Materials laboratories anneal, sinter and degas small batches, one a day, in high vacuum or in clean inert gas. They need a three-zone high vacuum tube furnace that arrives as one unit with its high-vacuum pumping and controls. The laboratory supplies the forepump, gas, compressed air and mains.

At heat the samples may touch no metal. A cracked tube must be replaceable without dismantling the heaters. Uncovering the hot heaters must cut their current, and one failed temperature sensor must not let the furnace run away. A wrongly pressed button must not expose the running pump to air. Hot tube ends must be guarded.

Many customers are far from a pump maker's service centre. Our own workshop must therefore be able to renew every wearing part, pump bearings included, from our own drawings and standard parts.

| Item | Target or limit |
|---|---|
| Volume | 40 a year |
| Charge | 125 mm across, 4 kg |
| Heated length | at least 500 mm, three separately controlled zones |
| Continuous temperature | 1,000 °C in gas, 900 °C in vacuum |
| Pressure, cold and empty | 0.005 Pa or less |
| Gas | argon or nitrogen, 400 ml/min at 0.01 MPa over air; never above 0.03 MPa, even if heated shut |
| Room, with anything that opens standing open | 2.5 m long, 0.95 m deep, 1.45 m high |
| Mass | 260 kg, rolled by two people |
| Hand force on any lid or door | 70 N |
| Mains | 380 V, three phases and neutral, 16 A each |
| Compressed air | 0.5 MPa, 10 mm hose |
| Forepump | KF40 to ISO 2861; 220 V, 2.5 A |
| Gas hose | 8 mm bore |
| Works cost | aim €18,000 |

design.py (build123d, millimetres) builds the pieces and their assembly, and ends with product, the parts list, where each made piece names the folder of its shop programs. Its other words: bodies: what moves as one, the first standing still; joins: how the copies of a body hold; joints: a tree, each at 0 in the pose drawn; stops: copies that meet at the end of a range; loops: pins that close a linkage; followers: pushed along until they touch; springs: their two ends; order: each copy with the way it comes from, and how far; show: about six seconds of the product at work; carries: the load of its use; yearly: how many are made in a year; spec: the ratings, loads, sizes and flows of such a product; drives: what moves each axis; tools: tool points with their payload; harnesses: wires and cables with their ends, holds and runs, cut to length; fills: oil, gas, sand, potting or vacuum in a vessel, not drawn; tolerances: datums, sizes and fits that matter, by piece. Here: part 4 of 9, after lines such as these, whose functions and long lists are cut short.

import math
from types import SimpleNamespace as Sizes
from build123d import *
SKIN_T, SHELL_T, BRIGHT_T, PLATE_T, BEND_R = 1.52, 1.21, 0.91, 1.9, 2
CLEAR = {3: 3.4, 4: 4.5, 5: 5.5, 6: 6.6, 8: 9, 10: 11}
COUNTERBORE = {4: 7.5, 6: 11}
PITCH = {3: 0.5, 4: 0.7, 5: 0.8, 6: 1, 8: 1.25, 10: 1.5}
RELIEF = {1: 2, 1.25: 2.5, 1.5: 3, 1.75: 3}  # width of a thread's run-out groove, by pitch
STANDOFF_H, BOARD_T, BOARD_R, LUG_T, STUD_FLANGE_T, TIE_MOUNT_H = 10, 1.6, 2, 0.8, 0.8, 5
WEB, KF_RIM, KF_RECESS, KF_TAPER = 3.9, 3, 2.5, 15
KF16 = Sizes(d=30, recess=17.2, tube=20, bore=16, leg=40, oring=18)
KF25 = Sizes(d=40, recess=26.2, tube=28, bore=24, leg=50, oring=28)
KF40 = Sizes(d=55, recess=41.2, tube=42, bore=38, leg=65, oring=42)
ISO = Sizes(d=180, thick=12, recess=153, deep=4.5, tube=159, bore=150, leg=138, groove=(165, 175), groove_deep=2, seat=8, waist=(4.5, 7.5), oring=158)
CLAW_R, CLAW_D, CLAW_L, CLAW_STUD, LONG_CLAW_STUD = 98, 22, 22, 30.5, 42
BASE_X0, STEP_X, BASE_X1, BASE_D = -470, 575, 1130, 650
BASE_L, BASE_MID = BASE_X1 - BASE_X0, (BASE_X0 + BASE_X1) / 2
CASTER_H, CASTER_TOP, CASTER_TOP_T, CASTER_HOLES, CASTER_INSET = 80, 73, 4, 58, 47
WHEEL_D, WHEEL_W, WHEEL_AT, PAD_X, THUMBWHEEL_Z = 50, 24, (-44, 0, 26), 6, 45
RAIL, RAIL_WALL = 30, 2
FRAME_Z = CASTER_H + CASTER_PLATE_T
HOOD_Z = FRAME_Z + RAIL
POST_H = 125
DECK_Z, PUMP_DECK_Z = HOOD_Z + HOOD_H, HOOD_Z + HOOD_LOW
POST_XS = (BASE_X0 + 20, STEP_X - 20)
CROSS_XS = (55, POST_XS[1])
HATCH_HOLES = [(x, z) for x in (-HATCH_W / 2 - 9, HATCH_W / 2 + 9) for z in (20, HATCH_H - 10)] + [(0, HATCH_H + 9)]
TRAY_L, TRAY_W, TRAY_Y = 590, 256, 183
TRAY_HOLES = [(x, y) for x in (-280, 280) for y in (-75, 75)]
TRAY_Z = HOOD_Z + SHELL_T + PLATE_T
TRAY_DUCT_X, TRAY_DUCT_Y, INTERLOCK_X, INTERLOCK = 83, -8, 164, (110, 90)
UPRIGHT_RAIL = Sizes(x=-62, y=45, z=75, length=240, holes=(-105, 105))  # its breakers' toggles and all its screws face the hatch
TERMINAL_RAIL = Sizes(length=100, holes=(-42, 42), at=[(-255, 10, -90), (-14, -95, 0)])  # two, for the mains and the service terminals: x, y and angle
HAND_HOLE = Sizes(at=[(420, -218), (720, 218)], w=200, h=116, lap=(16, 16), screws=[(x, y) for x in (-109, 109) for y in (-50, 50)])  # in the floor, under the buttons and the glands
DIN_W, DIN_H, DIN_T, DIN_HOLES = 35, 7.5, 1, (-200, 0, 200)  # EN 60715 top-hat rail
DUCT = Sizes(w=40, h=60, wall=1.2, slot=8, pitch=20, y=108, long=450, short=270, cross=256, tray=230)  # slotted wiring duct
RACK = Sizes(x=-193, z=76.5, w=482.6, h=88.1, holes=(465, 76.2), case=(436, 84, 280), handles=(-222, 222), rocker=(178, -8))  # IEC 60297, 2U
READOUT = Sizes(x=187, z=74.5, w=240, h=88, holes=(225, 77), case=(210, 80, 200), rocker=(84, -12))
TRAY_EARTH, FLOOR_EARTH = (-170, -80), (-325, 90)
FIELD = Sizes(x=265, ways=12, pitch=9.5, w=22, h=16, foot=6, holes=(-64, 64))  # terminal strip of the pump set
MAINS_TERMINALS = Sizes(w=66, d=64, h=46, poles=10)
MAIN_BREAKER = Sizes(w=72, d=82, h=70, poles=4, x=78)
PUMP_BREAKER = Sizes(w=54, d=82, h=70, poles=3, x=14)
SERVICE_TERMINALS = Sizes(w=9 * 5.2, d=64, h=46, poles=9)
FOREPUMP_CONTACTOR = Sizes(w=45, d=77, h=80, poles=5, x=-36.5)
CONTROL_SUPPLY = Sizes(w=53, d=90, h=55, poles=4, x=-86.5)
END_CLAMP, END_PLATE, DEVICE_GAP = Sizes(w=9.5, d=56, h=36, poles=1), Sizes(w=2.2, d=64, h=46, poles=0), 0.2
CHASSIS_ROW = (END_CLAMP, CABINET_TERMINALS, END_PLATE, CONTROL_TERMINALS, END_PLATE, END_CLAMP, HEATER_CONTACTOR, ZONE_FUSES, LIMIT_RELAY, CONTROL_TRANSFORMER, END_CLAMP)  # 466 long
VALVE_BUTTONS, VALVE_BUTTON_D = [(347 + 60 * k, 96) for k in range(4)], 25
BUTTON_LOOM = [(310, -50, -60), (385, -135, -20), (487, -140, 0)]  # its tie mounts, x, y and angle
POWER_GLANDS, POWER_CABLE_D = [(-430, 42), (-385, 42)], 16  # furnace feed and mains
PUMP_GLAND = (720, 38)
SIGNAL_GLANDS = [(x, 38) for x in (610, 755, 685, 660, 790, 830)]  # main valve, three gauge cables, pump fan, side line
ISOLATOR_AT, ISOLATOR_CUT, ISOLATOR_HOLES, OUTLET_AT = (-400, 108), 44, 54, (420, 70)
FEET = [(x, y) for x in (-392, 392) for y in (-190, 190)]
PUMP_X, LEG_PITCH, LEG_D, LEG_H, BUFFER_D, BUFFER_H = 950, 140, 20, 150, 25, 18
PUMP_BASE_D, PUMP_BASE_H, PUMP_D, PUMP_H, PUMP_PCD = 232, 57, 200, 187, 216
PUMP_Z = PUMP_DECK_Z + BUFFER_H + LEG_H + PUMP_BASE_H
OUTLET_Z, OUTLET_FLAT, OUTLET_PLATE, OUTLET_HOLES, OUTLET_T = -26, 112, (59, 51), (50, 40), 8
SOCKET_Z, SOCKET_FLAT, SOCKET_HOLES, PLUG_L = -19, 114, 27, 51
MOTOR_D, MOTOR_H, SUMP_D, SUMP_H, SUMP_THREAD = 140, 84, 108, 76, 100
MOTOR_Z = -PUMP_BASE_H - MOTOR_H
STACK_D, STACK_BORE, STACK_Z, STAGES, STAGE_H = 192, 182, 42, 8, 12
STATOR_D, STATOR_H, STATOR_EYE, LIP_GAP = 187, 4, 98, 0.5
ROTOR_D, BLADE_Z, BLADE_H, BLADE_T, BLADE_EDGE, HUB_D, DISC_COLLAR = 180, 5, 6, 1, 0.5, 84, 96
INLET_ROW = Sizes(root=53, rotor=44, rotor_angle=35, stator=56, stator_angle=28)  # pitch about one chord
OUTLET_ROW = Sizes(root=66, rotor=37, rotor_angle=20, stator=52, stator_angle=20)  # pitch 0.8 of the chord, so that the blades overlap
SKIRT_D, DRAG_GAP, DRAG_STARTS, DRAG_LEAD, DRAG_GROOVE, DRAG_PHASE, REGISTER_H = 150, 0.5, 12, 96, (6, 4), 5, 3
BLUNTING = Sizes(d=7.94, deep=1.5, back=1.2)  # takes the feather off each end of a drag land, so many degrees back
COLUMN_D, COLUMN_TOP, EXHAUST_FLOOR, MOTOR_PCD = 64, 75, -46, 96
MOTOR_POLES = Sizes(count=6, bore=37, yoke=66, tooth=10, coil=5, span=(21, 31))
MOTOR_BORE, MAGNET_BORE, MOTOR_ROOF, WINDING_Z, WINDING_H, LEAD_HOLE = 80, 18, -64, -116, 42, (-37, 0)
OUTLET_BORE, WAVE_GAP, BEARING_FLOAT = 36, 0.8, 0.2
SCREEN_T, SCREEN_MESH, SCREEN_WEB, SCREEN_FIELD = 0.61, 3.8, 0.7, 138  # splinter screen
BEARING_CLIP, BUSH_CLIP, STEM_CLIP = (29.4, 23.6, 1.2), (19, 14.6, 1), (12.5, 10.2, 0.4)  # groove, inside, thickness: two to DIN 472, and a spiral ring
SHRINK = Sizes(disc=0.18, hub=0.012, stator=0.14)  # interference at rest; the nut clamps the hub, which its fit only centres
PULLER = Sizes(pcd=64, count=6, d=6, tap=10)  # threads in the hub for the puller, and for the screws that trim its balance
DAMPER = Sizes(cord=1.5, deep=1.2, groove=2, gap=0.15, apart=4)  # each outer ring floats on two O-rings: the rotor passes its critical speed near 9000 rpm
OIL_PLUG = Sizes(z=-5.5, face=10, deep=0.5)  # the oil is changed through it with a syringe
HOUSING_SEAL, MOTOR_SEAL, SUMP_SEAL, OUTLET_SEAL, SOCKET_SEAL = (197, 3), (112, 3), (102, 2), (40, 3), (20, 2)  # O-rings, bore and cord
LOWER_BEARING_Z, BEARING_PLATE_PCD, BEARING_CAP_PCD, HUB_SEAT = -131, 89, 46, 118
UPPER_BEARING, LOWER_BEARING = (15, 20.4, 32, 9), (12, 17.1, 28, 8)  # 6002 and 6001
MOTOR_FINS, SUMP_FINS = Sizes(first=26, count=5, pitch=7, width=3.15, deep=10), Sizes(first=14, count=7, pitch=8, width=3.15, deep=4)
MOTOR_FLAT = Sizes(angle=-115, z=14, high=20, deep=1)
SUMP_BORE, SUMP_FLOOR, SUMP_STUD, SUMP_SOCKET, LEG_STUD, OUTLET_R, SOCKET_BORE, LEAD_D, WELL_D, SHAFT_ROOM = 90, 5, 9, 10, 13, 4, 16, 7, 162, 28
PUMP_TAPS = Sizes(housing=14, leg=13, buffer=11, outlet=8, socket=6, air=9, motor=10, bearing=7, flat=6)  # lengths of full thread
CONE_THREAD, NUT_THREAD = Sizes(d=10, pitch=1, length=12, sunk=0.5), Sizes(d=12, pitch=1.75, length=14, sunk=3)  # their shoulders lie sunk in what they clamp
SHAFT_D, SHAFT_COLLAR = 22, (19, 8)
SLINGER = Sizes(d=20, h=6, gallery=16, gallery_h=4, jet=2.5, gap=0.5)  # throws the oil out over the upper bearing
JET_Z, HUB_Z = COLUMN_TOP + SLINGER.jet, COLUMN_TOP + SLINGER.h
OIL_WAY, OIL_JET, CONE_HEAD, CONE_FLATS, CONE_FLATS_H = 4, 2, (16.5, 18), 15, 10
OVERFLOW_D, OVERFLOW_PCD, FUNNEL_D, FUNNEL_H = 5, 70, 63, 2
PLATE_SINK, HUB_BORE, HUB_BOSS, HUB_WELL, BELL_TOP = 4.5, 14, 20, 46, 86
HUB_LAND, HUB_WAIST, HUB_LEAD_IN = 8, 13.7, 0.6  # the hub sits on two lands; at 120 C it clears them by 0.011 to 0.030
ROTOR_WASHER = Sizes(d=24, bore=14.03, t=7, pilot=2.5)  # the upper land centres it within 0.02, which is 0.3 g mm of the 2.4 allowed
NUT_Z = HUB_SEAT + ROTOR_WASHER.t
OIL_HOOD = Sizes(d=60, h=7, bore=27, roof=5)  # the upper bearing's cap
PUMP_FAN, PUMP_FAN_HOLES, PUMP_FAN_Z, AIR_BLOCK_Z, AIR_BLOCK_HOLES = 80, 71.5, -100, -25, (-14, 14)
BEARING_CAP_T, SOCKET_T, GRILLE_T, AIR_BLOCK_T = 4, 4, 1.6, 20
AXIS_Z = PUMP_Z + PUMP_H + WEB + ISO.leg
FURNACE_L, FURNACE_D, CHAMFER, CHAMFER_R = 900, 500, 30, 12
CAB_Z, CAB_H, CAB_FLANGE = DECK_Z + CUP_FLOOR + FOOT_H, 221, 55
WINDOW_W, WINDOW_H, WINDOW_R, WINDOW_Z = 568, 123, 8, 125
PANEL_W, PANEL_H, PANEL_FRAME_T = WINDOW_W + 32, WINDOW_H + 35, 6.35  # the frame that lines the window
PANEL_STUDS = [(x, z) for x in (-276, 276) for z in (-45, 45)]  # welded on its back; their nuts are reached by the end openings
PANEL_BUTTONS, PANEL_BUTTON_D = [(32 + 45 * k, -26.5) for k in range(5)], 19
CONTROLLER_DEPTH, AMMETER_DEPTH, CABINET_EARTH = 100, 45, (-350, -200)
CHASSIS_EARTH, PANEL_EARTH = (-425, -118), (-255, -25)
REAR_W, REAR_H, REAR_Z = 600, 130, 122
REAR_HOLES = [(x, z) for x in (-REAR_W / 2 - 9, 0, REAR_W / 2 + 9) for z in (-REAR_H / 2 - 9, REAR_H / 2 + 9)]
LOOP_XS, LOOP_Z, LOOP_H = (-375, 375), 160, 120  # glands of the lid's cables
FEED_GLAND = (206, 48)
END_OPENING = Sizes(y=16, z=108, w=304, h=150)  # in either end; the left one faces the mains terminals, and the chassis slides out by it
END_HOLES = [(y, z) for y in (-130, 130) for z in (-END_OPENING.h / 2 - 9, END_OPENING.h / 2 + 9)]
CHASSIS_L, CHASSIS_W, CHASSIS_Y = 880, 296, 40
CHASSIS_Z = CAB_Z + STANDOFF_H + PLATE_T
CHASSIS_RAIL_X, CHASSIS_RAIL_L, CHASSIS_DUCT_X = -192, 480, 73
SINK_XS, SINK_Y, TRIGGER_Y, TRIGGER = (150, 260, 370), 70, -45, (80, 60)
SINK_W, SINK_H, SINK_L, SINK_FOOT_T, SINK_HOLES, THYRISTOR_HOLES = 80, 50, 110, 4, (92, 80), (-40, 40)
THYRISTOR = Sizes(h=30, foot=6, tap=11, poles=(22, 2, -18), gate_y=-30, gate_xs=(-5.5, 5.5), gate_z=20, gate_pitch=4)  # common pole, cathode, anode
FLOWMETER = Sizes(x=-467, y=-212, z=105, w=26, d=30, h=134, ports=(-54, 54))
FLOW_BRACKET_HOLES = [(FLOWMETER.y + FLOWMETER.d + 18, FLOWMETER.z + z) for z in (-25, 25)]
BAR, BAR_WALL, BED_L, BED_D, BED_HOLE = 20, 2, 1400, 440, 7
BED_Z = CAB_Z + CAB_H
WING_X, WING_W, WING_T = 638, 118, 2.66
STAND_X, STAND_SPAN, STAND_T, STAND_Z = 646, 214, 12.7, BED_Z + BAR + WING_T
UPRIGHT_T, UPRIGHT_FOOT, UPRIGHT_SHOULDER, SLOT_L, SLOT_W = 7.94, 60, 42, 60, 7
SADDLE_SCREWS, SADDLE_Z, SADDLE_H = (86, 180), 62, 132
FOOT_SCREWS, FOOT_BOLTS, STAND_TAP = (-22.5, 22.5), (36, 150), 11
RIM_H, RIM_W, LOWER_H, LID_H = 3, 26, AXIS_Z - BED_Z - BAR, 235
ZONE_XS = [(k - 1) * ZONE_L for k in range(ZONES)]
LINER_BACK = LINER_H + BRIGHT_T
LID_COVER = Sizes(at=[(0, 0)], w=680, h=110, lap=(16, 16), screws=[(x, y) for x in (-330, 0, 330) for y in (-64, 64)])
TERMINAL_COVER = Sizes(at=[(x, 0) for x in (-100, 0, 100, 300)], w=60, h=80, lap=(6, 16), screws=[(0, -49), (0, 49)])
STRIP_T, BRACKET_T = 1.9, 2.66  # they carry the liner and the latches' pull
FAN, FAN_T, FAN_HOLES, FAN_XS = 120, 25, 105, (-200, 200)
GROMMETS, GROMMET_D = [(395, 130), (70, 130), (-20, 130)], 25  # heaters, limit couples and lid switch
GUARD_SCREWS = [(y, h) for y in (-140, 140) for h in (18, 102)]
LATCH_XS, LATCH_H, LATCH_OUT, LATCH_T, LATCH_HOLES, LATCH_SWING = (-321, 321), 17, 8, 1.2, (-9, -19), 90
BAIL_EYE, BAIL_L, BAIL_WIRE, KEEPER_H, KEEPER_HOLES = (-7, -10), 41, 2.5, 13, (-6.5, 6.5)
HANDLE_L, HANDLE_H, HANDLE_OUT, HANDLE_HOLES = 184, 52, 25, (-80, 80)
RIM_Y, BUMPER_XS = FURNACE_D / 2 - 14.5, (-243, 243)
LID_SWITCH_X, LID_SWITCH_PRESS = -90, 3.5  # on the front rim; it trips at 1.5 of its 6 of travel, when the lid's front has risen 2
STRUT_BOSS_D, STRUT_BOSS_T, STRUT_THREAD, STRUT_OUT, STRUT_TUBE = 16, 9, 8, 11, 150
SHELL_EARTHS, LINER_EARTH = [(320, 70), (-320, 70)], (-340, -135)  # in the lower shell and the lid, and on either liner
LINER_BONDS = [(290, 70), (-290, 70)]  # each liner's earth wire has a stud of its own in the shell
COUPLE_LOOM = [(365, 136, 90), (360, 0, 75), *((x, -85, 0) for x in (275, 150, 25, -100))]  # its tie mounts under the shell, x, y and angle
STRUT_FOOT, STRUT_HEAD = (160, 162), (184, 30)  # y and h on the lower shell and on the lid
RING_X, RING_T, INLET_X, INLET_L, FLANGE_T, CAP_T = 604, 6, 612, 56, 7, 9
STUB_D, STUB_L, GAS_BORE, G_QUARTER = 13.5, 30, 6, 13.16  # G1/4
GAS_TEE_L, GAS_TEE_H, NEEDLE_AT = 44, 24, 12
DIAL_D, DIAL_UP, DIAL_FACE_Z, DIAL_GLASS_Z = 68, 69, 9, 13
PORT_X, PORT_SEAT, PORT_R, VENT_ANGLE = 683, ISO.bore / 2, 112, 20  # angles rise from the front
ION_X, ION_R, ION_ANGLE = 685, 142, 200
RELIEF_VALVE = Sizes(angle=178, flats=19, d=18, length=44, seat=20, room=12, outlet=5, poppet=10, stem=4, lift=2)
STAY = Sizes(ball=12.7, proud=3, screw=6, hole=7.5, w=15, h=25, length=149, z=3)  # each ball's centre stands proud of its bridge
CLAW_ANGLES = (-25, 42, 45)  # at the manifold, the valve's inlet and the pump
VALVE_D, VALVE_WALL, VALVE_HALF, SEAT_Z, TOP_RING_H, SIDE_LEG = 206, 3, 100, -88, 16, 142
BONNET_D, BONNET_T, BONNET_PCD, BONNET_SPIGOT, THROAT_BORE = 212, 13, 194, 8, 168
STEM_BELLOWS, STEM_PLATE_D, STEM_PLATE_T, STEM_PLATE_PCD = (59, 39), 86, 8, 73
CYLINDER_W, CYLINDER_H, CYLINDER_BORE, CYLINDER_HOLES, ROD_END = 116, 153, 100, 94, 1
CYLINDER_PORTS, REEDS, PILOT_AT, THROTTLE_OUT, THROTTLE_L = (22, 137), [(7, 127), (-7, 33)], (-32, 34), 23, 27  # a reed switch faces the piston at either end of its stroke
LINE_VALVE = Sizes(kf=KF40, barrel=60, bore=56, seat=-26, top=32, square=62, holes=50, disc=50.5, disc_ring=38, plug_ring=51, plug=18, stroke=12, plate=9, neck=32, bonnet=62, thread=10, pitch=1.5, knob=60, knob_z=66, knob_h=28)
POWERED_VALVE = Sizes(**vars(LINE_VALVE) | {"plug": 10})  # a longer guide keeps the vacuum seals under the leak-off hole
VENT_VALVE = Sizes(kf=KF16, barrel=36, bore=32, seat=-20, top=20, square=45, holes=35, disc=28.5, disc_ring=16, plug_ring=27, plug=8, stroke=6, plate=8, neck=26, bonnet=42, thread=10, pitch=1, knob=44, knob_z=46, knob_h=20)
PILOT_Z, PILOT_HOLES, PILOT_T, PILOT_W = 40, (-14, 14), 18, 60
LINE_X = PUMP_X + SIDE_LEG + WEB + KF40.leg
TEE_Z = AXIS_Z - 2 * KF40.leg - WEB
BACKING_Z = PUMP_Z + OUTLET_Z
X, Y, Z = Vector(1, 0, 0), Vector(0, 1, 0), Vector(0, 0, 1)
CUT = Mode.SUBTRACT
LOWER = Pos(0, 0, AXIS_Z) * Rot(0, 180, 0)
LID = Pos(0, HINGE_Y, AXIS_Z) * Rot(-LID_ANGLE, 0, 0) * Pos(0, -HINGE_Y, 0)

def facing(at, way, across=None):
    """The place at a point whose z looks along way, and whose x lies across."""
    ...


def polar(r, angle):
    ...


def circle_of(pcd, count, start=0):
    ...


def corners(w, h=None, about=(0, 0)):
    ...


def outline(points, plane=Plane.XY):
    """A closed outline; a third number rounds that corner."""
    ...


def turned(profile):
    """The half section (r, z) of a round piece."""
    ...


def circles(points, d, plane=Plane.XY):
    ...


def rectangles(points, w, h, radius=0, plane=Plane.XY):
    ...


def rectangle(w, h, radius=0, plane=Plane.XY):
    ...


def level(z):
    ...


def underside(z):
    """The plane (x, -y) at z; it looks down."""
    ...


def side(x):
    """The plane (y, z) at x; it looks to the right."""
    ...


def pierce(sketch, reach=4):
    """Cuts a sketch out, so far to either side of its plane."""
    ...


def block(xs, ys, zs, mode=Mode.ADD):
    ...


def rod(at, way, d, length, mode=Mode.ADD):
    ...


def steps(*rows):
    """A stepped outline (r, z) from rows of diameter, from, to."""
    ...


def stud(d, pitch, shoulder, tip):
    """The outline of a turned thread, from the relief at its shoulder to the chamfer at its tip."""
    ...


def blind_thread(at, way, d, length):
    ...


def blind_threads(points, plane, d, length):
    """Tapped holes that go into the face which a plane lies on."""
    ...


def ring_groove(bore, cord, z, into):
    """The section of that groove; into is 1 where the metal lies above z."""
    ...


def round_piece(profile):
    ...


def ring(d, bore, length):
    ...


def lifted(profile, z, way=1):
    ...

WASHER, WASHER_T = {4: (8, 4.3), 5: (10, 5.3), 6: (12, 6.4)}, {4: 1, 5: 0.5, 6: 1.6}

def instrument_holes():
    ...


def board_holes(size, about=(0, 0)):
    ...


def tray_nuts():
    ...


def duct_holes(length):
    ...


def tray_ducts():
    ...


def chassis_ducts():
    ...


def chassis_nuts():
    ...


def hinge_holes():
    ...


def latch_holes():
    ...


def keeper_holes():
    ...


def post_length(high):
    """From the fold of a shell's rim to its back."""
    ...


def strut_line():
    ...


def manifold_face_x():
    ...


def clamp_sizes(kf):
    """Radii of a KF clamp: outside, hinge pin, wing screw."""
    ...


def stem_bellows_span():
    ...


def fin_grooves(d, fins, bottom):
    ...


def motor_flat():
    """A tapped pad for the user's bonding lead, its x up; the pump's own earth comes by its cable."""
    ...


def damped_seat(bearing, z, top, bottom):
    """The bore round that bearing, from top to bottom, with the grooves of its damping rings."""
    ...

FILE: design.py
def make_motor_housing():
    """Its column carries the upper bearing inside the rotor's bell."""
    seat, plate_top, run_out = COLUMN_TOP - UPPER_BEARING[3], LOWER_BEARING_Z + LOWER_BEARING[3], MOTOR_Z + SUMP_SOCKET
    with BuildPart() as housing:
        outside = [(MOTOR_D / 2, MOTOR_Z), *fin_grooves(MOTOR_D, MOTOR_FINS, MOTOR_Z), (MOTOR_D / 2, -PUMP_BASE_H), *steps((COLUMN_D - 0.05, -PUMP_BASE_H, COLUMN_TOP - 1)), (COLUMN_D / 2 - 1, COLUMN_TOP)]
        inside = damped_seat(UPPER_BEARING, seat, COLUMN_TOP, seat) + steps((SHAFT_ROOM, seat, MOTOR_ROOF), (MOTOR_BORE - 2, MOTOR_ROOF, WINDING_Z + WINDING_H), (MOTOR_BORE - SHRINK.stator, WINDING_Z + WINDING_H, WINDING_Z))
        inside += steps((MOTOR_BORE + 1, WINDING_Z - 1, plate_top), (SUMP_THREAD - 3, plate_top, run_out + RELIEF[1.5]), (SUMP_THREAD + 0.5, run_out + RELIEF[1.5], run_out), (SUMP_THREAD, run_out, MOTOR_Z))
        revolve(turned([*outside, *inside]), Axis.Z)
        revolve(ring_groove(*MOTOR_SEAL, -PUMP_BASE_H, -1), Axis.Z, mode=CUT)
        revolve(ring_groove(*SUMP_SEAL, MOTOR_Z, 1), Axis.Z, mode=CUT)
        blind_threads(circle_of(MOTOR_PCD, 4, 45), level(-PUMP_BASE_H), 6, PUMP_TAPS.motor)
        rod((*LEAD_HOLE, -PUMP_BASE_H), -Z, LEAD_D, -PUMP_BASE_H - MOTOR_ROOF, CUT)
        with Locations((*LEAD_HOLE, MOTOR_ROOF)):
            Cone(0, LEAD_D / 2, 0.3 * LEAD_D, align=(Align.CENTER, Align.CENTER, Align.MAX), mode=CUT)  # the drill's point
        blind_threads(circle_of(BEARING_CAP_PCD, 3), level(COLUMN_TOP), 4, PUMP_TAPS.bearing)
        blind_threads(circle_of(BEARING_PLATE_PCD, 3), underside(plate_top), 4, PUMP_TAPS.bearing)
        extrude(rectangle(MOTOR_FLAT.high, MOTOR_D, plane=motor_flat()), amount=MOTOR_FLAT.deep + 1, mode=CUT)
        blind_threads([(0, 0)], motor_flat(), 5, PUMP_TAPS.flat)
    return housing.part


def make_oil_sump():
    outside = [(SUMP_D / 2 - 12, -SUMP_H), (SUMP_D / 2, 8 - SUMP_H), *fin_grooves(SUMP_D, SUMP_FINS, -SUMP_H), (SUMP_D / 2, 0), *stud(SUMP_THREAD, 1.5, 0, SUMP_STUD)]
    with BuildPart() as sump:
        revolve(turned([(0, -SUMP_H), *outside, *steps((SUMP_BORE, SUMP_STUD, 12 - SUMP_H)), (SUMP_BORE / 2 - 7, SUMP_FLOOR - SUMP_H), (0, SUMP_FLOOR - SUMP_H)]), Axis.Z)
        rod((0, SUMP_D / 2, OIL_PLUG.z), -Y, OIL_PLUG.face, OIL_PLUG.deep, CUT)
        rod((0, 0, OIL_PLUG.z), Y, 5, SUMP_D / 2, CUT)
    return sump.part


def make_pump_leg():
    with BuildPart() as leg:
        revolve(turned([(0, 0), *steps((LEG_D, 0, LEG_H)), *stud(8, PITCH[8], LEG_H, LEG_H + LEG_STUD), (0, LEG_H + LEG_STUD)]), Axis.Z)
        blind_thread((0, 0, 0), Z, 8, PUMP_TAPS.buffer)
    return leg.part


def make_pump_buffer():
    return round_piece([(0, 10), *steps((8, 10, 0)), (BUFFER_D / 2, 0, 2), (BUFFER_D / 2 - 1, BUFFER_H, 2), *steps((8, BUFFER_H, BUFFER_H + 10)), (0, BUFFER_H + 10)])


def shaft_seats():
    """Diameter, from and to of the ground seats: lower bearing, magnet, upper bearing, and the hub's two lands."""
    low, high = LOWER_BEARING_Z + LOWER_BEARING[3], COLUMN_TOP - UPPER_BEARING[3]
    lands = [(HUB_BORE + SHRINK.hub, *span) for span in ((COLUMN_TOP, HUB_Z + HUB_LAND), (HUB_SEAT - HUB_LAND, HUB_SEAT + ROTOR_WASHER.pilot))]
    return [(LOWER_BEARING[0], LOWER_BEARING_Z + 1.5, low), (MAGNET_BORE - 0.03, WINDING_Z + 1, WINDING_Z + WINDING_H - 5), (UPPER_BEARING[0], high, COLUMN_TOP - 1), *lands]


def make_pump_shaft():
    """Oil climbs its bore from the cone and leaves above the upper bearing."""
    lower, magnet, upper, land, pilot = shaft_seats()
    foot, top, seat = LOWER_BEARING_Z - CONE_THREAD.length, NUT_Z + NUT_THREAD.length, upper[1]
    rows = steps(lower, (16, lower[2], WINDING_Z), magnet, (SHAFT_D, magnet[2], seat - SHAFT_COLLAR[1]), (SHAFT_COLLAR[0], seat - SHAFT_COLLAR[1], seat), upper, land, (HUB_WAIST, land[2], pilot[1]), pilot)
    lead_in = (HUB_BORE / 2 - HUB_LEAD_IN, NUT_Z - NUT_THREAD.sunk)
    ends = stud(CONE_THREAD.d, CONE_THREAD.pitch, LOWER_BEARING_Z + CONE_THREAD.sunk, foot), stud(NUT_THREAD.d, NUT_THREAD.pitch, lead_in[1], top)
    with BuildPart() as shaft:
        revolve(turned([(0, foot), *ends[0][::-1], *rows, lead_in, *ends[1], (0, top)]), Axis.Z)
        rod((0, 0, foot), Z, OIL_WAY, JET_Z + OIL_JET - foot, CUT)
        pierce(circles([(0, JET_Z)], OIL_JET, Plane.YZ), SHAFT_D / 2)
    return shaft.part


def cone_bores():
    """Diameter and depth of each step of the oil cone's bore."""
    return [(CONE_THREAD.d, CONE_THREAD.length + 2), (CONE_THREAD.d - CONE_THREAD.pitch, 30), (6, 58), (OIL_JET, LOWER_BEARING_Z - MOTOR_Z + SUMP_H - 11)]


def make_oil_cone():
    """It is the nut of the lower bearing, and dips into the oil."""
    length = cone_bores()[-1][1]
    with BuildPart() as cone:
        revolve(turned([(0, -length), (3, -length), *steps((CONE_HEAD[0], -CONE_HEAD[1], 0)), (0, 0)]), Axis.Z)
        for d, depth in cone_bores():
            rod((0, 0, 0), -Z, d, depth, CUT)
        extrude(rectangles([(way * CONE_FLATS, 0) for way in (-1, 1)], CONE_FLATS, CONE_FLATS), amount=-CONE_FLATS_H, mode=CUT)  # spanner flats
    return cone.part


def make_bearing_plate():
    """Its funnel leads the returning oil through the lower bearing."""
    seat, high, groove = LOWER_BEARING[2] + 2 * DAMPER.gap, LOWER_BEARING[3], -BEARING_FLOAT - BEARING_CLIP[2] - 0.1
    top = high + 4
    with BuildPart() as carrier:
        outside = steps((40, -4, 0), (SUMP_THREAD - 3.4, 0, high), (MOTOR_BORE + 0.9, high, top - 0.5)) + [(MOTOR_BORE / 2, top), (FUNNEL_D / 2, top)]
        inside = steps((23, top - FUNNEL_H, high + WAVE_GAP)) + damped_seat(LOWER_BEARING, 0, high + WAVE_GAP, -BEARING_FLOAT)
        revolve(turned([*outside, *inside, *steps((BEARING_CLIP[0], -BEARING_FLOAT, groove), (seat, groove, -4))]), Axis.Z)
        pierce(circles(circle_of(BEARING_PLATE_PCD, 3), CLEAR[4]), high)
        pierce(circles(circle_of(BEARING_PLATE_PCD, 3), 2 * CLEAR[4]), PLATE_SINK)
        pierce(circles(circle_of(OVERFLOW_PCD, 3, 60), OVERFLOW_D), top)  # overflows on the funnel's rim, which also vent the sump
    return carrier.part


def make_wave_washer():
    return ring(LOWER_BEARING[2] - 0.4, 22, WAVE_GAP)


def make_bearing_cap():
    """Its hood catches the slinger's oil and drops it into the balls. It stands clear of the outer ring."""
    hood, eye, relief = OIL_HOOD, SLINGER.d + 2 * SLINGER.gap, UPPER_BEARING[2] + 1
    with BuildPart() as cap:
        revolve(turned(steps((hood.d, 0, hood.h), (eye, hood.h, hood.roof), (hood.bore, hood.roof, BEARING_FLOAT), (relief, BEARING_FLOAT, 0))), Axis.Z)
        with Locations(*[(x, y, hood.h) for x, y in circle_of(BEARING_CAP_PCD, 3)]):
            CounterBoreHole(CLEAR[4] / 2, COUNTERBORE[4] / 2, hood.h - BEARING_CAP_T)
    return cap.part


def make_oil_slinger():
    """It is clamped between hub and inner ring; its gallery joins the shaft's cross hole to its own at any angle."""
    with BuildPart() as slinger:
        revolve(turned(steps((SLINGER.d, 0, SLINGER.h), (HUB_BORE + 0.05, SLINGER.h, SLINGER.gallery_h), (SLINGER.gallery, SLINGER.gallery_h, 0))), Axis.Z)
        pierce(circles([(0, SLINGER.jet)], OIL_JET, Plane.YZ), SLINGER.d)
    return slinger.part


def tooth_height():
    return WINDING_H - 2 * MOTOR_POLES.coil


def make_motor_stator():
    with BuildPart() as core:
        revolve(turned(steps((MOTOR_BORE, 0, WINDING_H), (MOTOR_POLES.yoke, WINDING_H, 0))), Axis.Z)
        with Locations((0, 0, WINDING_H / 2)), PolarLocations((MOTOR_POLES.yoke + MOTOR_POLES.bore) / 4, MOTOR_POLES.count):
            Box((MOTOR_POLES.yoke - MOTOR_POLES.bore) / 2 + 2, MOTOR_POLES.tooth, tooth_height())
        Hole(MOTOR_POLES.bore / 2)
    return core.part


def make_motor_winding():
    """A coil round each tooth, and the ring that connects them in star."""
    (inner, outer), middle = MOTOR_POLES.span, [(0, WINDING_H / 2)]
    with BuildPart() as coil:
        extrude(rectangles(middle, MOTOR_POLES.tooth + 2 * MOTOR_POLES.coil, WINDING_H, MOTOR_POLES.coil, side(inner)), amount=outer - inner)
        pierce(rectangles(middle, MOTOR_POLES.tooth, tooth_height(), plane=Plane.YZ), outer)
    with BuildPart() as winding:
        revolve(turned(steps((2 * outer + 3, WINDING_H - 3, WINDING_H - 1), (2 * outer - 2, WINDING_H - 1, WINDING_H - 3))), Axis.Z)
        with PolarLocations(0, MOTOR_POLES.count):
            add(coil.part)
    return winding.part


def make_motor_magnet():
    """Banded against bursting, and bonded to the shaft."""
    return ring(MOTOR_POLES.bore - 1, MAGNET_BORE, tooth_height())


def make_rotor_hub():
    """A bell over the bearing column; its skirt runs in the drag stator."""
    top, roof, bell = STACK_Z + STAGES * STAGE_H, BELL_TOP, COLUMN_D + 4
    outside = [*steps((SKIRT_D, REGISTER_H + 1, STACK_Z - 1), (DISC_COLLAR, STACK_Z - 1, STACK_Z), (HUB_D + SHRINK.disc, STACK_Z, top - 1)), (HUB_D / 2 - 0.5, top)]
    bore = [*steps((HUB_WELL, top, HUB_SEAT), (HUB_BORE, HUB_SEAT, HUB_Z + HUB_LEAD_IN)), (HUB_BORE / 2 + HUB_LEAD_IN, HUB_Z)]
    inside = bore + steps((HUB_BOSS, HUB_Z, roof), (bell, roof, STACK_Z - 8), (SKIRT_D - 7, STACK_Z - 8, REGISTER_H + 1))
    with BuildPart() as hub:
        revolve(turned([*outside, *inside]), Axis.Z)
        blind_threads(circle_of(PULLER.pcd, PULLER.count), level(top), PULLER.d, PULLER.tap)
    return hub.part


def make_rotor_washer():
    return ring(ROTOR_WASHER.d, ROTOR_WASHER.bore, ROTOR_WASHER.t)


def blade_section(high, angle):
    """Points (y, z) about its middle, from the lower edge up the slope. It rises toward +y for a positive angle."""
    slope = math.tan(math.radians(angle))
    run, thick, blunt = high / 2 / slope, BLADE_T / 2 / math.sin(math.radians(angle)), BLADE_EDGE / slope
    half = [(blunt - run - thick, BLADE_EDGE - high / 2), (run - thick, high / 2), (run + thick - blunt, high / 2)]
    return half + [(-y, -z) for y, z in half]


def blade(root, tip, z, high, angle):
    """A flat blade along x."""
    with BuildPart() as vane:
        extrude(outline(lifted(blade_section(high, angle), z + high / 2), side(root - 1.5)), amount=tip - root + 2)
    return vane.part


def rotor_disc(row):
    with BuildPart() as disc:
        revolve(turned(steps((DISC_COLLAR, 0, BLADE_Z), (2 * row.root, BLADE_Z, BLADE_Z + BLADE_H), (DISC_COLLAR, BLADE_Z + BLADE_H, STAGE_H), (HUB_D, STAGE_H, 0))), Axis.Z)
        with PolarLocations(0, row.rotor):
            add(blade(row.root, ROTOR_D / 2, BLADE_Z, BLADE_H, row.rotor_angle))
        rod((0, 0, 0), Z, ROTOR_D, STAGE_H, Mode.INTERSECT)
    return disc.part


def stator_half(row):
    with BuildPart() as half:
        revolve(turned(steps((2 * row.root, 0, STATOR_H), (STATOR_EYE, STATOR_H, 0))), Axis.Z, 180)
        revolve(turned(steps((STATOR_D, 0, STATOR_H), (ROTOR_D + 1, STATOR_H, 0))), Axis.Z, 180)
        with PolarLocations(0, row.stator // 2, 180 / row.stator, 180):
            add(blade(row.root, ROTOR_D / 2 + 0.5, 0, STATOR_H, -row.stator_angle))
        block((-STATOR_D, STATOR_D), (-STATOR_D, 0), (0, STATOR_H), CUT)
    return half.part


def make_inlet_rotor_disc():
    return rotor_disc(INLET_ROW)


def make_outlet_rotor_disc():
    return rotor_disc(OUTLET_ROW)


def make_inlet_stator_half():
    return stator_half(INLET_ROW)


def make_outlet_stator_half():
    return stator_half(OUTLET_ROW)


def make_stator_spacer():
    """It clamps two stator halves; its lip centres them, and stops short of the spacer below."""
    return round_piece(steps((STACK_D - 0.1, LIP_GAP, STAGE_H), (STACK_BORE, STAGE_H, STATOR_H), (STATOR_D + 0.1, STATOR_H, LIP_GAP)))


def make_stack_spring():
    return ring(STACK_D - 1, STACK_BORE + 1, WAVE_GAP)


def land_ends(z, way):
    """Where the lands run out in the drag stator's face at z, which looks up for way 1."""
    feather = DRAG_PHASE + 360 * (DRAG_GROOVE[0] * (way > 0) - z - 1) / DRAG_LEAD
    return circle_of(SKIRT_D + 2 * DRAG_GAP + DRAG_GROOVE[1], DRAG_STARTS, feather + way * BLUNTING.back)


def make_drag_stator():
    """Left-hand grooves lead the gas that the skirt drags along down to the outlet."""
    high, bore, (width, deep) = STACK_Z - REGISTER_H, SKIRT_D / 2 + DRAG_GAP, DRAG_GROOVE
    with BuildSketch(level(-1)) as notch:
        Circle(bore + deep)
        Circle(bore - 1, mode=CUT)
        Polygon((0, 0), (STACK_D, 0), polar(STACK_D, 360 * width / DRAG_LEAD), align=None, mode=Mode.INTERSECT)
    groove = Solid.extrude_linear_with_rotation(notch.sketch.face(), (0, 0, -1), (0, 0, high + 2), -360 * (high + 2) / DRAG_LEAD)
    with BuildPart() as stator:
        revolve(turned(steps((STACK_D - 0.1, 0, high), (2 * bore, high, 0))), Axis.Z)
        with PolarLocations(0, DRAG_STARTS, DRAG_PHASE):
            add(groove, mode=CUT)
        for z, way in ((0, -1), (high, 1)):
            pierce(circles(land_ends(z, way), BLUNTING.d, level(z)), BLUNTING.deep)
    return stator.part


def screen_cells():
    pitch = SCREEN_MESH + SCREEN_WEB
    rows = range(-int(SCREEN_FIELD / pitch), int(SCREEN_FIELD / pitch) + 1)
    cells = [((i + j % 2 / 2) * pitch, j * pitch * math.sin(math.radians(60))) for j in rows for i in rows]
    return [cell for cell in cells if math.hypot(*cell) < SCREEN_FIELD / 2]


def make_inlet_screen():
    with BuildPart() as screen:
        with BuildSketch():
            Circle(ISO.recess / 2 - 0.15)
            with Locations(*screen_cells()):
                RegularPolygon(SCREEN_MESH / 2, 6, major_radius=False, rotation=30, mode=CUT)
        extrude(amount=SCREEN_T)
    return screen.part


def make_screen_ring():
    with BuildPart() as clip:
        revolve(turned(steps((ISO.recess, 0, 1.8), (ISO.bore - 1, 1.8, 0))), Axis.Z, 352)
    return clip.part


def make_fan_plate():
    top, bottom = AIR_BLOCK_Z + 14, PUMP_FAN_Z - PUMP_FAN / 2 - 2
    with BuildPart() as carrier:
        extrude(rectangles([(0, (top + bottom) / 2)], PUMP_FAN + 4, top - bottom, 4), amount=PLATE_T)
        pierce(circles([(0, PUMP_FAN_Z)], PUMP_FAN - 4))
        pierce(circles(corners(PUMP_FAN_HOLES, about=(0, PUMP_FAN_Z)), CLEAR[4]))
        pierce(circles([(x, AIR_BLOCK_Z) for x in AIR_BLOCK_HOLES], CLEAR[4]))
    return carrier.part


def make_fan_grille():
    with BuildPart() as grille:
        with BuildSketch():
            for r in (38, 30, 22, 14):
                Circle(r)
                Circle(r - 2, mode=CUT)
            for angle in (45, -45):
                Rectangle(PUMP_FAN_HOLES * math.sqrt(2), 3, rotation=angle)
            with Locations(*corners(PUMP_FAN_HOLES)):
                Circle(4.2)
                Circle(CLEAR[4] / 2, mode=CUT)
        extrude(amount=GRILLE_T)
    return grille.part


def make_air_block():
    with BuildPart() as manifold:
        extrude(rectangle(44, 24, 1), amount=AIR_BLOCK_T)
        rod((0, 0, AIR_BLOCK_T), Z, 17, 18)
        for x in (-8, 8):
            rod((x, 12, 11), Y, 12, 14)
        pierce(circles([(x, 0) for x in AIR_BLOCK_HOLES], CLEAR[4]), AIR_BLOCK_T)
    return manifold.part


# ======== Places ========


def on(frames, *places):
    """Each place in each frame; a place is a location or a point."""
    frames = frames if isinstance(frames, list) else [frames]
    return [frame * (place if isinstance(place, Location) else Pos(*place)) for frame in frames for place in places]


def up(frames, *heights):
    return on(frames, *[(0, 0, z) for z in heights])


def behind(frames, t):
    """On the far face of what is t thick, looking the other way."""
    return on(frames, Pos(0, 0, -t) * Rot(180, 0, 0))


def radial(angle):
    """The way out from the tube's axis, at an angle above the front."""
    return Vector(0, *polar(1, 180 - angle))


def clamp_at(at, lugs, wing):
    return facing(at, Vector(wing).cross(Vector(lugs)), lugs)


def in_seats(frames, size, face):
    return on(up(frames, face - size.t), *size.at)


def strut_posts(half, y, high):
    return on(half, *[facing((hand * (FURNACE_L / 2 - SHELL_T), y, high - SHELL_T - post_length(high) / 2), X * -hand, Z) for hand in (1, -1)])


def on_rails(device):
    """The places of a device in the rows, each of which stands in the middle of its rail."""
    places = []
    for rail, row in RAIL_ROWS:
        pitches = [item.w + DEVICE_GAP for item in row]
        places += [rail * Pos(sum(pitches[:k]) + (pitches[k] - sum(pitches)) / 2, 0, DIN_H) for k, item in enumerate(row) if item is device]
    return places


def in_groove(frames, seal, z, into):
    return up(frames, z + into * 0.38 * seal[1])


TWO_WAYS = [Rot(0, 0, 0), Rot(0, 0, 180)]
BASE_FRONT = facing((0, -BASE_D / 2, HOOD_Z), -Y)
BASE_REAR = facing((0, BASE_D / 2 - SKIN_T, HOOD_Z), -Y)  # its inner face
CASTERS = [Pos(x, y, 0) for x, y in corners(BASE_L - 2 * CASTER_INSET, BASE_D - 2 * CASTER_INSET, (BASE_MID, 0))]
SWIVELS = [caster * Rot(0, 0, angle) for caster, angle in zip(CASTERS, (-35, 0, 0, 0))]
TRAY = Pos(0, TRAY_Y, TRAY_Z)
BREAKER_RAIL = TRAY * facing((UPRIGHT_RAIL.x, UPRIGHT_RAIL.y, UPRIGHT_RAIL.z), Y, -X)
MAINS_RAIL, SERVICE_RAIL = on(TRAY, *[Pos(x, y) * Rot(0, 0, angle) for x, y, angle in TERMINAL_RAIL.at])
BRACKET_HOLES = on(BREAKER_RAIL, *[(x, 0) for x in UPRIGHT_RAIL.holes])
RACK_FACE, READOUT_FACE = on(BASE_FRONT, (RACK.x, RACK.z), (READOUT.x, READOUT.z))
VALVE_KEYS = on(BASE_FRONT, *VALVE_BUTTONS)

CABINET = Pos(0, 0, CAB_Z)
CABINET_LEFT = facing((SKIN_T - FURNACE_L / 2, 0, CAB_Z), X)  # its inner face
CABINET_REAR = facing((0, FURNACE_D / 2 - SKIN_T, CAB_Z), -Y)  # its inner face
CABINET_ENDS = [facing((way * (FURNACE_L / 2 - SKIN_T), END_OPENING.y, CAB_Z + END_OPENING.z), X * -way) for way in (-1, 1)]  # their inner faces, at the openings
PANEL = facing((0, PANEL_FRAME_T - FURNACE_D / 2, CAB_Z + WINDOW_Z), -Y)
PANEL_KEYS = on(PANEL, *PANEL_BUTTONS)
CHASSIS = Pos(0, CHASSIS_Y, CHASSIS_Z)
CHASSIS_RAIL = CHASSIS * Pos(CHASSIS_RAIL_X, 0, 0)
RAIL_ROWS = [*((rail, (END_CLAMP, terminals, END_PLATE, END_CLAMP)) for rail, terminals in ((MAINS_RAIL, MAINS_TERMINALS), (SERVICE_RAIL, SERVICE_TERMINALS))), (CHASSIS_RAIL, CHASSIS_ROW)]
SINKS, TRIGGERS = (on(CHASSIS, *[(x, y) for x in SINK_XS]) for y in (SINK_Y, TRIGGER_Y))
POLES = up(SINKS, SINK_H + THYRISTOR.h)
DUCTS = [(length, plate_top * place) for plate_top, ducts in ((TRAY, tray_ducts()), (CHASSIS, chassis_ducts())) for length, place in ducts]
CROSS_DUCTS, LONG_DUCTS, SHORT_DUCTS, TRAY_DUCT = ([place for length, place in DUCTS if length == size] for size in (DUCT.cross, DUCT.long, DUCT.short, DUCT.tray))
BOARD_POSTS = up(on(TRAY * Pos(INTERLOCK_X, 0), *board_holes(INTERLOCK)) + on(TRIGGERS, *board_holes(TRIGGER)), -PLATE_T)
FLOW = facing((FLOWMETER.x, FLOWMETER.y + FLOWMETER.d, CAB_Z + FLOWMETER.z), -Y)

BED = Pos(0, 0, BED_Z)
WINGS = [Pos(x, 0, STAND_Z) for x in (-WING_X, WING_X)]
STANDS = [Pos(x, 0, STAND_Z) for x in (-STAND_X, STAND_X)]
UPRIGHTS = on(on(STANDS, *TWO_WAYS), facing((0, -STAND_SPAN / 2, 0), -Y))
UPRIGHT_HOLES = on(up(UPRIGHTS, UPRIGHT_T), *[(x, STAND_T / 2) for x in FOOT_SCREWS], *[(0, z) for z in SADDLE_SCREWS])

HALVES, CORES = [LOWER, LID], [LOWER * Rot(0, 0, 180), LID]
SIDES = on(HALVES, *TWO_WAYS)
ENDS = on(SIDES, (FURNACE_L / 2, 0))
MODULES = on(CORES, *[(x, 0) for x in ZONE_XS])
SERVICE_SEATS = [(LID_COVER, LID * Pos(0, 0, LID_H)), (TERMINAL_COVER, LOWER * Pos(0, 0, LOWER_H))]
GUARD_HOLES = on(ENDS, *[facing((0, y, h), X) for y, h in GUARD_SCREWS])
HINGE_SEATS = on(HALVES, *[facing((x, FURNACE_D / 2, h), Y) for x, h in hinge_holes()])
LATCH_SEATS = [half * facing((x, -FURNACE_D / 2, h), -Y) for half, holes in zip(HALVES, (latch_holes(), keeper_holes())) for x, h in holes]
HANDLE_SEAT = LID * facing((0, -FURNACE_D / 2, HANDLE_H), -Y)
LATCHES = [Pos(x, -FURNACE_D / 2 - LATCH_OUT, AXIS_Z - LATCH_H) for x in LATCH_XS]
LEVERS = on(LATCHES, Rot(-LATCH_SWING, 0, 0))
BAILS = on(LEVERS, Pos(0, LATCH_OUT + BAIL_EYE[0], BAIL_EYE[1]) * Rot(175, 0, 0))
BOSSES = [frame * facing((end * FURNACE_L / 2, y, h), X * end) for frame, y, h in ((Pos(0, 0, AXIS_Z), STRUT_FOOT[0], -STRUT_FOOT[1]), (LID, *STRUT_HEAD)) for end in (-1, 1)]
STRUTS = [facing(ball.position, strut_line(), X) for ball in up(BOSSES[:2], STRUT_BOSS_T + STRUT_OUT)]

LID_SWITCH = Pos(LID_SWITCH_X, -RIM_Y, AXIS_Z - RIM_H)
SHELL_FANS = on(LOWER, *[(x, 0, LOWER_H) for x in FAN_XS])
EARTH_SEATS = [TRAY * Pos(*TRAY_EARTH, -PLATE_T), CABINET * Pos(*CABINET_EARTH), *(half * facing((x, FURNACE_D / 2, h), -Y) for half, (x, h) in zip(HALVES, SHELL_EARTHS))]
EARTH_SEATS += [Pos(*FLOOR_EARTH, HOOD_Z), CHASSIS * Pos(*CHASSIS_EARTH, -PLATE_T)]
EARTH_SEATS += [half * facing((x, FURNACE_D / 2, h), -Y) for half, (x, h) in zip(HALVES, LINER_BONDS)]
LINER_STUDS = on(CORES, (*LINER_EARTH, LINER_BACK))
PANEL_WELD_STUDS = behind(on(PANEL, PANEL_EARTH, *PANEL_STUDS), SKIN_T)
EARTH_LUGS = [seat * Pos(0, 0, t + LUG_T) for seat, t in zip(EARTH_SEATS, (PLATE_T, SKIN_T, SHELL_T, SHELL_T, SHELL_T, PLATE_T, SHELL_T, SHELL_T))] + up(LINER_STUDS + PANEL_WELD_STUDS[:1], STUD_FLANGE_T + LUG_T)
FLOOR_TIES = on(Pos(0, 0, HOOD_Z + SHELL_T), *[Pos(x, y) * Rot(0, 0, angle) for x, y, angle in BUTTON_LOOM])
FAN_TIES = on(up(LOWER, LOWER_H), *[(x, 168) for x in (180, 40, -100)])
SWITCH_TIE = facing((LID_SWITCH_X + 20, SHELL_T - FURNACE_D / 2, AXIS_Z - 130), Y, Z)
EARTH_TIE = facing((20 - GROMMETS[0][0], FURNACE_D / 2 - SHELL_T, AXIS_Z - 150), -Y, Z)
COUPLE_TIES = behind(on(up(BED, BAR), *[Pos(x, y) * Rot(0, 0, angle) for x, y, angle in COUPLE_LOOM]), 0)
SHELL_TIES = [*FAN_TIES, SWITCH_TIE, EARTH_TIE, *COUPLE_TIES]
ISOLATOR_SEATS = on(BASE_REAR, *corners(ISOLATOR_HOLES, about=ISOLATOR_AT))
POWER_ENTRIES = behind(on(BASE_REAR, *POWER_GLANDS) + on(CABINET_LEFT, FEED_GLAND), SKIN_T)
CABLE_ENTRIES = behind(on(BASE_REAR, PUMP_GLAND) + on(CABINET_REAR, *[(x, LOOP_Z) for x in LOOP_XS]), SKIN_T)
LID_ENTRIES = on(LID, *[facing((x, FURNACE_D / 2, LOOP_H), Y) for x in LOOP_XS])
SIGNAL_ENTRIES = behind(on(BASE_REAR, *SIGNAL_GLANDS), SKIN_T)
COVER_HOLES = on(BASE_REAR, *HATCH_HOLES) + on(CABINET_REAR * Pos(0, REAR_Z), *REAR_HOLES) + on(CABINET_ENDS, *END_HOLES)

LEFT, RIGHT = facing((0, 0, AXIS_Z), -X, -Y), facing((0, 0, AXIS_Z), X, Y)
CAP_X = INLET_X + INLET_L + CAP_T
NEEDLE_VALVE = LEFT * Pos(0, 0, CAP_X + STUB_L + GAS_TEE_L)
NEEDLE = NEEDLE_VALVE * facing((0, 0, NEEDLE_AT), X, -Z) * Rot(0, 0, 12)
DIAL = facing((-CAP_X - STUB_L - GAS_TEE_L / 2, 0, AXIS_Z + DIAL_UP), -Y)
PORT_CENTRE = Vector(PORT_X, 0, AXIS_Z)
PIRANI, VENT_PORT = (facing(PORT_CENTRE + radial(angle) * (PORT_R + WEB), radial(angle), radial(angle - 90)) for angle in (90, VENT_ANGLE))
ION = facing(Vector(ION_X, 0, AXIS_Z) + radial(ION_ANGLE) * (ION_R + WEB), radial(ION_ANGLE))
RELIEF_PORT = facing(PORT_CENTRE + radial(RELIEF_VALVE.angle) * (PORT_SEAT + CAP_T - 3), radial(RELIEF_VALVE.angle))

VALVE, PUMP = Pos(PUMP_X, 0, AXIS_Z), Pos(PUMP_X, 0, PUMP_Z)
CYLINDER = VALVE * Pos(0, 0, VALVE_HALF + BONNET_T)
STEM_PLATE_SEATS = behind(on(VALVE, *circle_of(STEM_PLATE_PCD, 6)), -stem_bellows_span()[1])
MAIN_PILOT = CYLINDER * Pos(PILOT_AT[0], CYLINDER_W / 2, PILOT_AT[1])
THROTTLES = on(CYLINDER, *[facing((CYLINDER_W / 2, 0, z), X, way) for z, way in zip(CYLINDER_PORTS, (Z, -Z))])
ISO_JOINTS = [facing((manifold_face_x() + WEB / 2, 0, AXIS_Z), -X, radial(CLAW_ANGLES[0])), facing((PUMP_X - ISO.leg - WEB / 2, 0, AXIS_Z), X, radial(CLAW_ANGLES[1])), PUMP * Pos(0, 0, PUMP_H + WEB / 2) * Rot(0, 0, CLAW_ANGLES[2])]
CLAWS = on(ISO_JOINTS, *[Rot(0, 0, 90 * k) * Pos(CLAW_R, 0, 0) for k in range(4)])
BRIDGES = up([facing(cuff.position, way, Z) for cuff, way in zip(behind(ISO_JOINTS[:2], WEB / 2), (X, -X))], STAY.z)

ROUGHING, BACKING = facing((LINE_X, 0, AXIS_Z), X, -Z), facing((LINE_X, 0, BACKING_Z), X, Z)
FORELINE, VENT = facing((LINE_X + 2 * KF40.leg + WEB, 0, TEE_Z), X, -Z), VENT_PORT * Pos(0, 0, KF16.leg)
POWERED, LINE_VALVES = [ROUGHING, BACKING], [ROUGHING, BACKING, FORELINE]
SMALL_VALVES = [*((frame, POWERED_VALVE) for frame in POWERED), (FORELINE, LINE_VALVE), (VENT, VENT_VALVE)]
PILOTS = on(POWERED, facing((-LINE_VALVE.square / 2, 0, PILOT_Z), -X, Z))
REACH = KF40.leg + WEB / 2
LINE_JOINTS = [
    clamp_at(ROUGHING.position - Z * REACH, -Y, X),
    clamp_at(FORELINE.position - X * REACH, -Z, Y),
    clamp_at((LINE_X, 0, TEE_Z - REACH), polar(1, -20), polar(1, 70)),
    clamp_at(BACKING.position + Z * REACH, polar(1, -20), polar(1, 70)),
    clamp_at(FORELINE.position - Z * REACH, polar(1, -35), polar(1, 55)),
    clamp_at(ROUGHING.position - X * REACH, Z, -Y),
    clamp_at(BACKING.position - X * REACH, Y, Z),
]
SMALL_JOINTS = [clamp_at(PORT_CENTRE + radial(angle) * (PORT_R + WEB / 2), lugs, radial(angle + 90)) for angle, lugs in ((90, X), (VENT_ANGLE, -X))]
ION_JOINT = [clamp_at(ION.position - radial(ION_ANGLE) * (WEB / 2), radial(ION_ANGLE - 90), -X)]
KF_JOINTS = [(joint, clamp_sizes(kf)[1]) for joints, kf in ((LINE_JOINTS, KF40), (SMALL_JOINTS, KF16), (ION_JOINT, KF25)) for joint in joints]

LEGS = [Pos(x, y, PUMP_DECK_Z) for x, y in corners(LEG_PITCH, about=(PUMP_X, 0))]
STAGE_FLOORS = up(PUMP, *[STACK_Z + k * STAGE_H for k in range(STAGES)])
OUTLET_STAGES, INLET_STAGES = STAGE_FLOORS[: STAGES // 2], STAGE_FLOORS[STAGES // 2 :]
PUMP_OUTLET, PUMP_SOCKET = on(PUMP, facing((OUTLET_FLAT, 0, OUTLET_Z), X), facing((-SOCKET_FLAT, 0, SOCKET_Z), -X))
PUMP_BACK = PUMP * facing((0, SOCKET_FLAT + PLATE_T, 0), Y, -X)
LEVER_CONNECTOR = facing((832, 185, 541), X) * Rot(18, 0, 0)
PUMP_FAN_AT, AIR_BLOCK = on(PUMP_BACK, (0, PUMP_FAN_Z), (0, AIR_BLOCK_Z))

PLACES = {
    # Base
    "Base rail": on(on(Pos(BASE_MID, 0, FRAME_Z), *TWO_WAYS), (0, (RAIL - BASE_D) / 2)),
    "Base end rail": on(on(Pos(BASE_MID, 0, FRAME_Z) * Rot(0, 0, -90), *TWO_WAYS), (0, (RAIL - BASE_L) / 2)),
    "Base cross rail": [Pos(x, 0, FRAME_Z) * Rot(0, 0, 90) for x in CROSS_XS],
    "Caster plate": up(CASTERS, CASTER_H),
    "Base post": [facing((x - RAIL / 2, y, HOOD_Z + POST_H / 2), X, Z) for _, y in FEET[:2] for x in POST_XS],
    "Furnace bearer": [Pos(sum(POST_XS) / 2, y, HOOD_Z + POST_H) for _, y in FEET[:2]],
    "Pump bearer": [Pos(PUMP_X + x, 0, HOOD_Z) * Rot(0, 0, 90) for x in (-LEG_PITCH / 2, LEG_PITCH / 2)],
    "Base floor": [Pos(0, 0, HOOD_Z)],
    "Floor cover": on(Pos(0, 0, HOOD_Z - SHELL_T), *HAND_HOLE.at),
    "Hood top": [Pos(0, 0, HOOD_Z)],
    "Hood front": up(BASE_FRONT, -SKIN_T),
    "Hood rear": up(BASE_REAR, -SKIN_T),
    "Base hatch": up(BASE_REAR, -SKIN_T - SHELL_T),
    "Cover nut": COVER_HOLES,
    "Cover washer": behind(COVER_HOLES, SKIN_T + SHELL_T) + behind(on(PANEL, *PANEL_STUDS), SKIN_T + PLATE_T),
    "Cover screw": behind(COVER_HOLES, SKIN_T + SHELL_T + WASHER_T[4]),
    "Caster top": CASTERS,
    "Caster body": SWIVELS,
    "Caster wheel": on(SWIVELS, facing(WHEEL_AT, Y)),
    "Caster pad": on(SWIVELS, (PAD_X, 0)),
    "Caster thumbwheel": on(SWIVELS, (PAD_X, 0, THUMBWHEEL_Z)),
    "Caster bolt": behind(on(up(CASTERS, CASTER_H), *corners(CASTER_HOLES)), CASTER_TOP_T),
    "Foot cup": on(Pos(0, 0, DECK_Z), *FEET),
    "Cup nut": on(Pos(0, 0, DECK_Z - SKIN_T), *FEET),
    # Electrics of the base
    "Base tray": up(TRAY, -PLATE_T),
    "Base nut": on(TRAY, *TRAY_HOLES) + behind(on(BASE_FRONT, *instrument_holes()), SKIN_T),
    "Tray screw": behind(on(TRAY, *TRAY_HOLES), PLATE_T + SHELL_T),
    "Rail bracket": on(TRAY, *[(UPRIGHT_RAIL.x - x, UPRIGHT_RAIL.y) for x in UPRIGHT_RAIL.holes]),
    "DIN rail": [BREAKER_RAIL],
    "Terminal rail": [MAINS_RAIL, SERVICE_RAIL],
    "Device nut": ISOLATOR_SEATS + on(CABINET_LEFT, *FLOW_BRACKET_HOLES) + behind(BRACKET_HOLES, BRACKET_T) + behind(on(TRAY, *tray_nuts()) + on(CHASSIS, *chassis_nuts()), PLATE_T)
    + behind(on(SHELL_FANS, *corners(FAN_HOLES)), SHELL_T),
    "Device screw": up(BRACKET_HOLES + on([MAINS_RAIL, SERVICE_RAIL], *[(x, 0) for x in TERMINAL_RAIL.holes]) + on(CHASSIS_RAIL, *[(x, 0) for x in DIN_HOLES]), DIN_T)
    + [seat for length, duct in DUCTS for seat in on(up(duct, DUCT.wall), *duct_holes(length))]
    + behind(on(CABINET_LEFT, *FLOW_BRACKET_HOLES), 2 * SKIN_T),
    "Mains terminals": on_rails(MAINS_TERMINALS),
    "Main breaker": on(BREAKER_RAIL, (MAIN_BREAKER.x, 0, DIN_H)),
    "Pump breaker": on(BREAKER_RAIL, (PUMP_BREAKER.x, 0, DIN_H)),
    "Service terminals": on_rails(SERVICE_TERMINALS),
    "Forepump contactor": on(BREAKER_RAIL, (FOREPUMP_CONTACTOR.x, 0, DIN_H)),
    "Control supply": on(BREAKER_RAIL, (CONTROL_SUPPLY.x, 0, DIN_H)),
    "Field terminals": on(TRAY, (FIELD.x, 0)),
    "Field screw": on(TRAY, *[(FIELD.x, y, FIELD.foot) for y in FIELD.holes]),
    "Cross duct": CROSS_DUCTS,
    "Cross duct cover": up(CROSS_DUCTS, DUCT.h),
    "Long duct": LONG_DUCTS,
    "Long duct cover": up(LONG_DUCTS, DUCT.h),
    "Short duct": SHORT_DUCTS,
    "Short duct cover": up(SHORT_DUCTS, DUCT.h),
    "Tray duct": TRAY_DUCT,
    "Tray duct cover": up(TRAY_DUCT, DUCT.h),
    "Tie mount": FLOOR_TIES + SHELL_TIES,
    "Interlock board": on(TRAY, (INTERLOCK_X, 0, STANDOFF_H - PLATE_T)),
    "Board standoff": BOARD_POSTS,
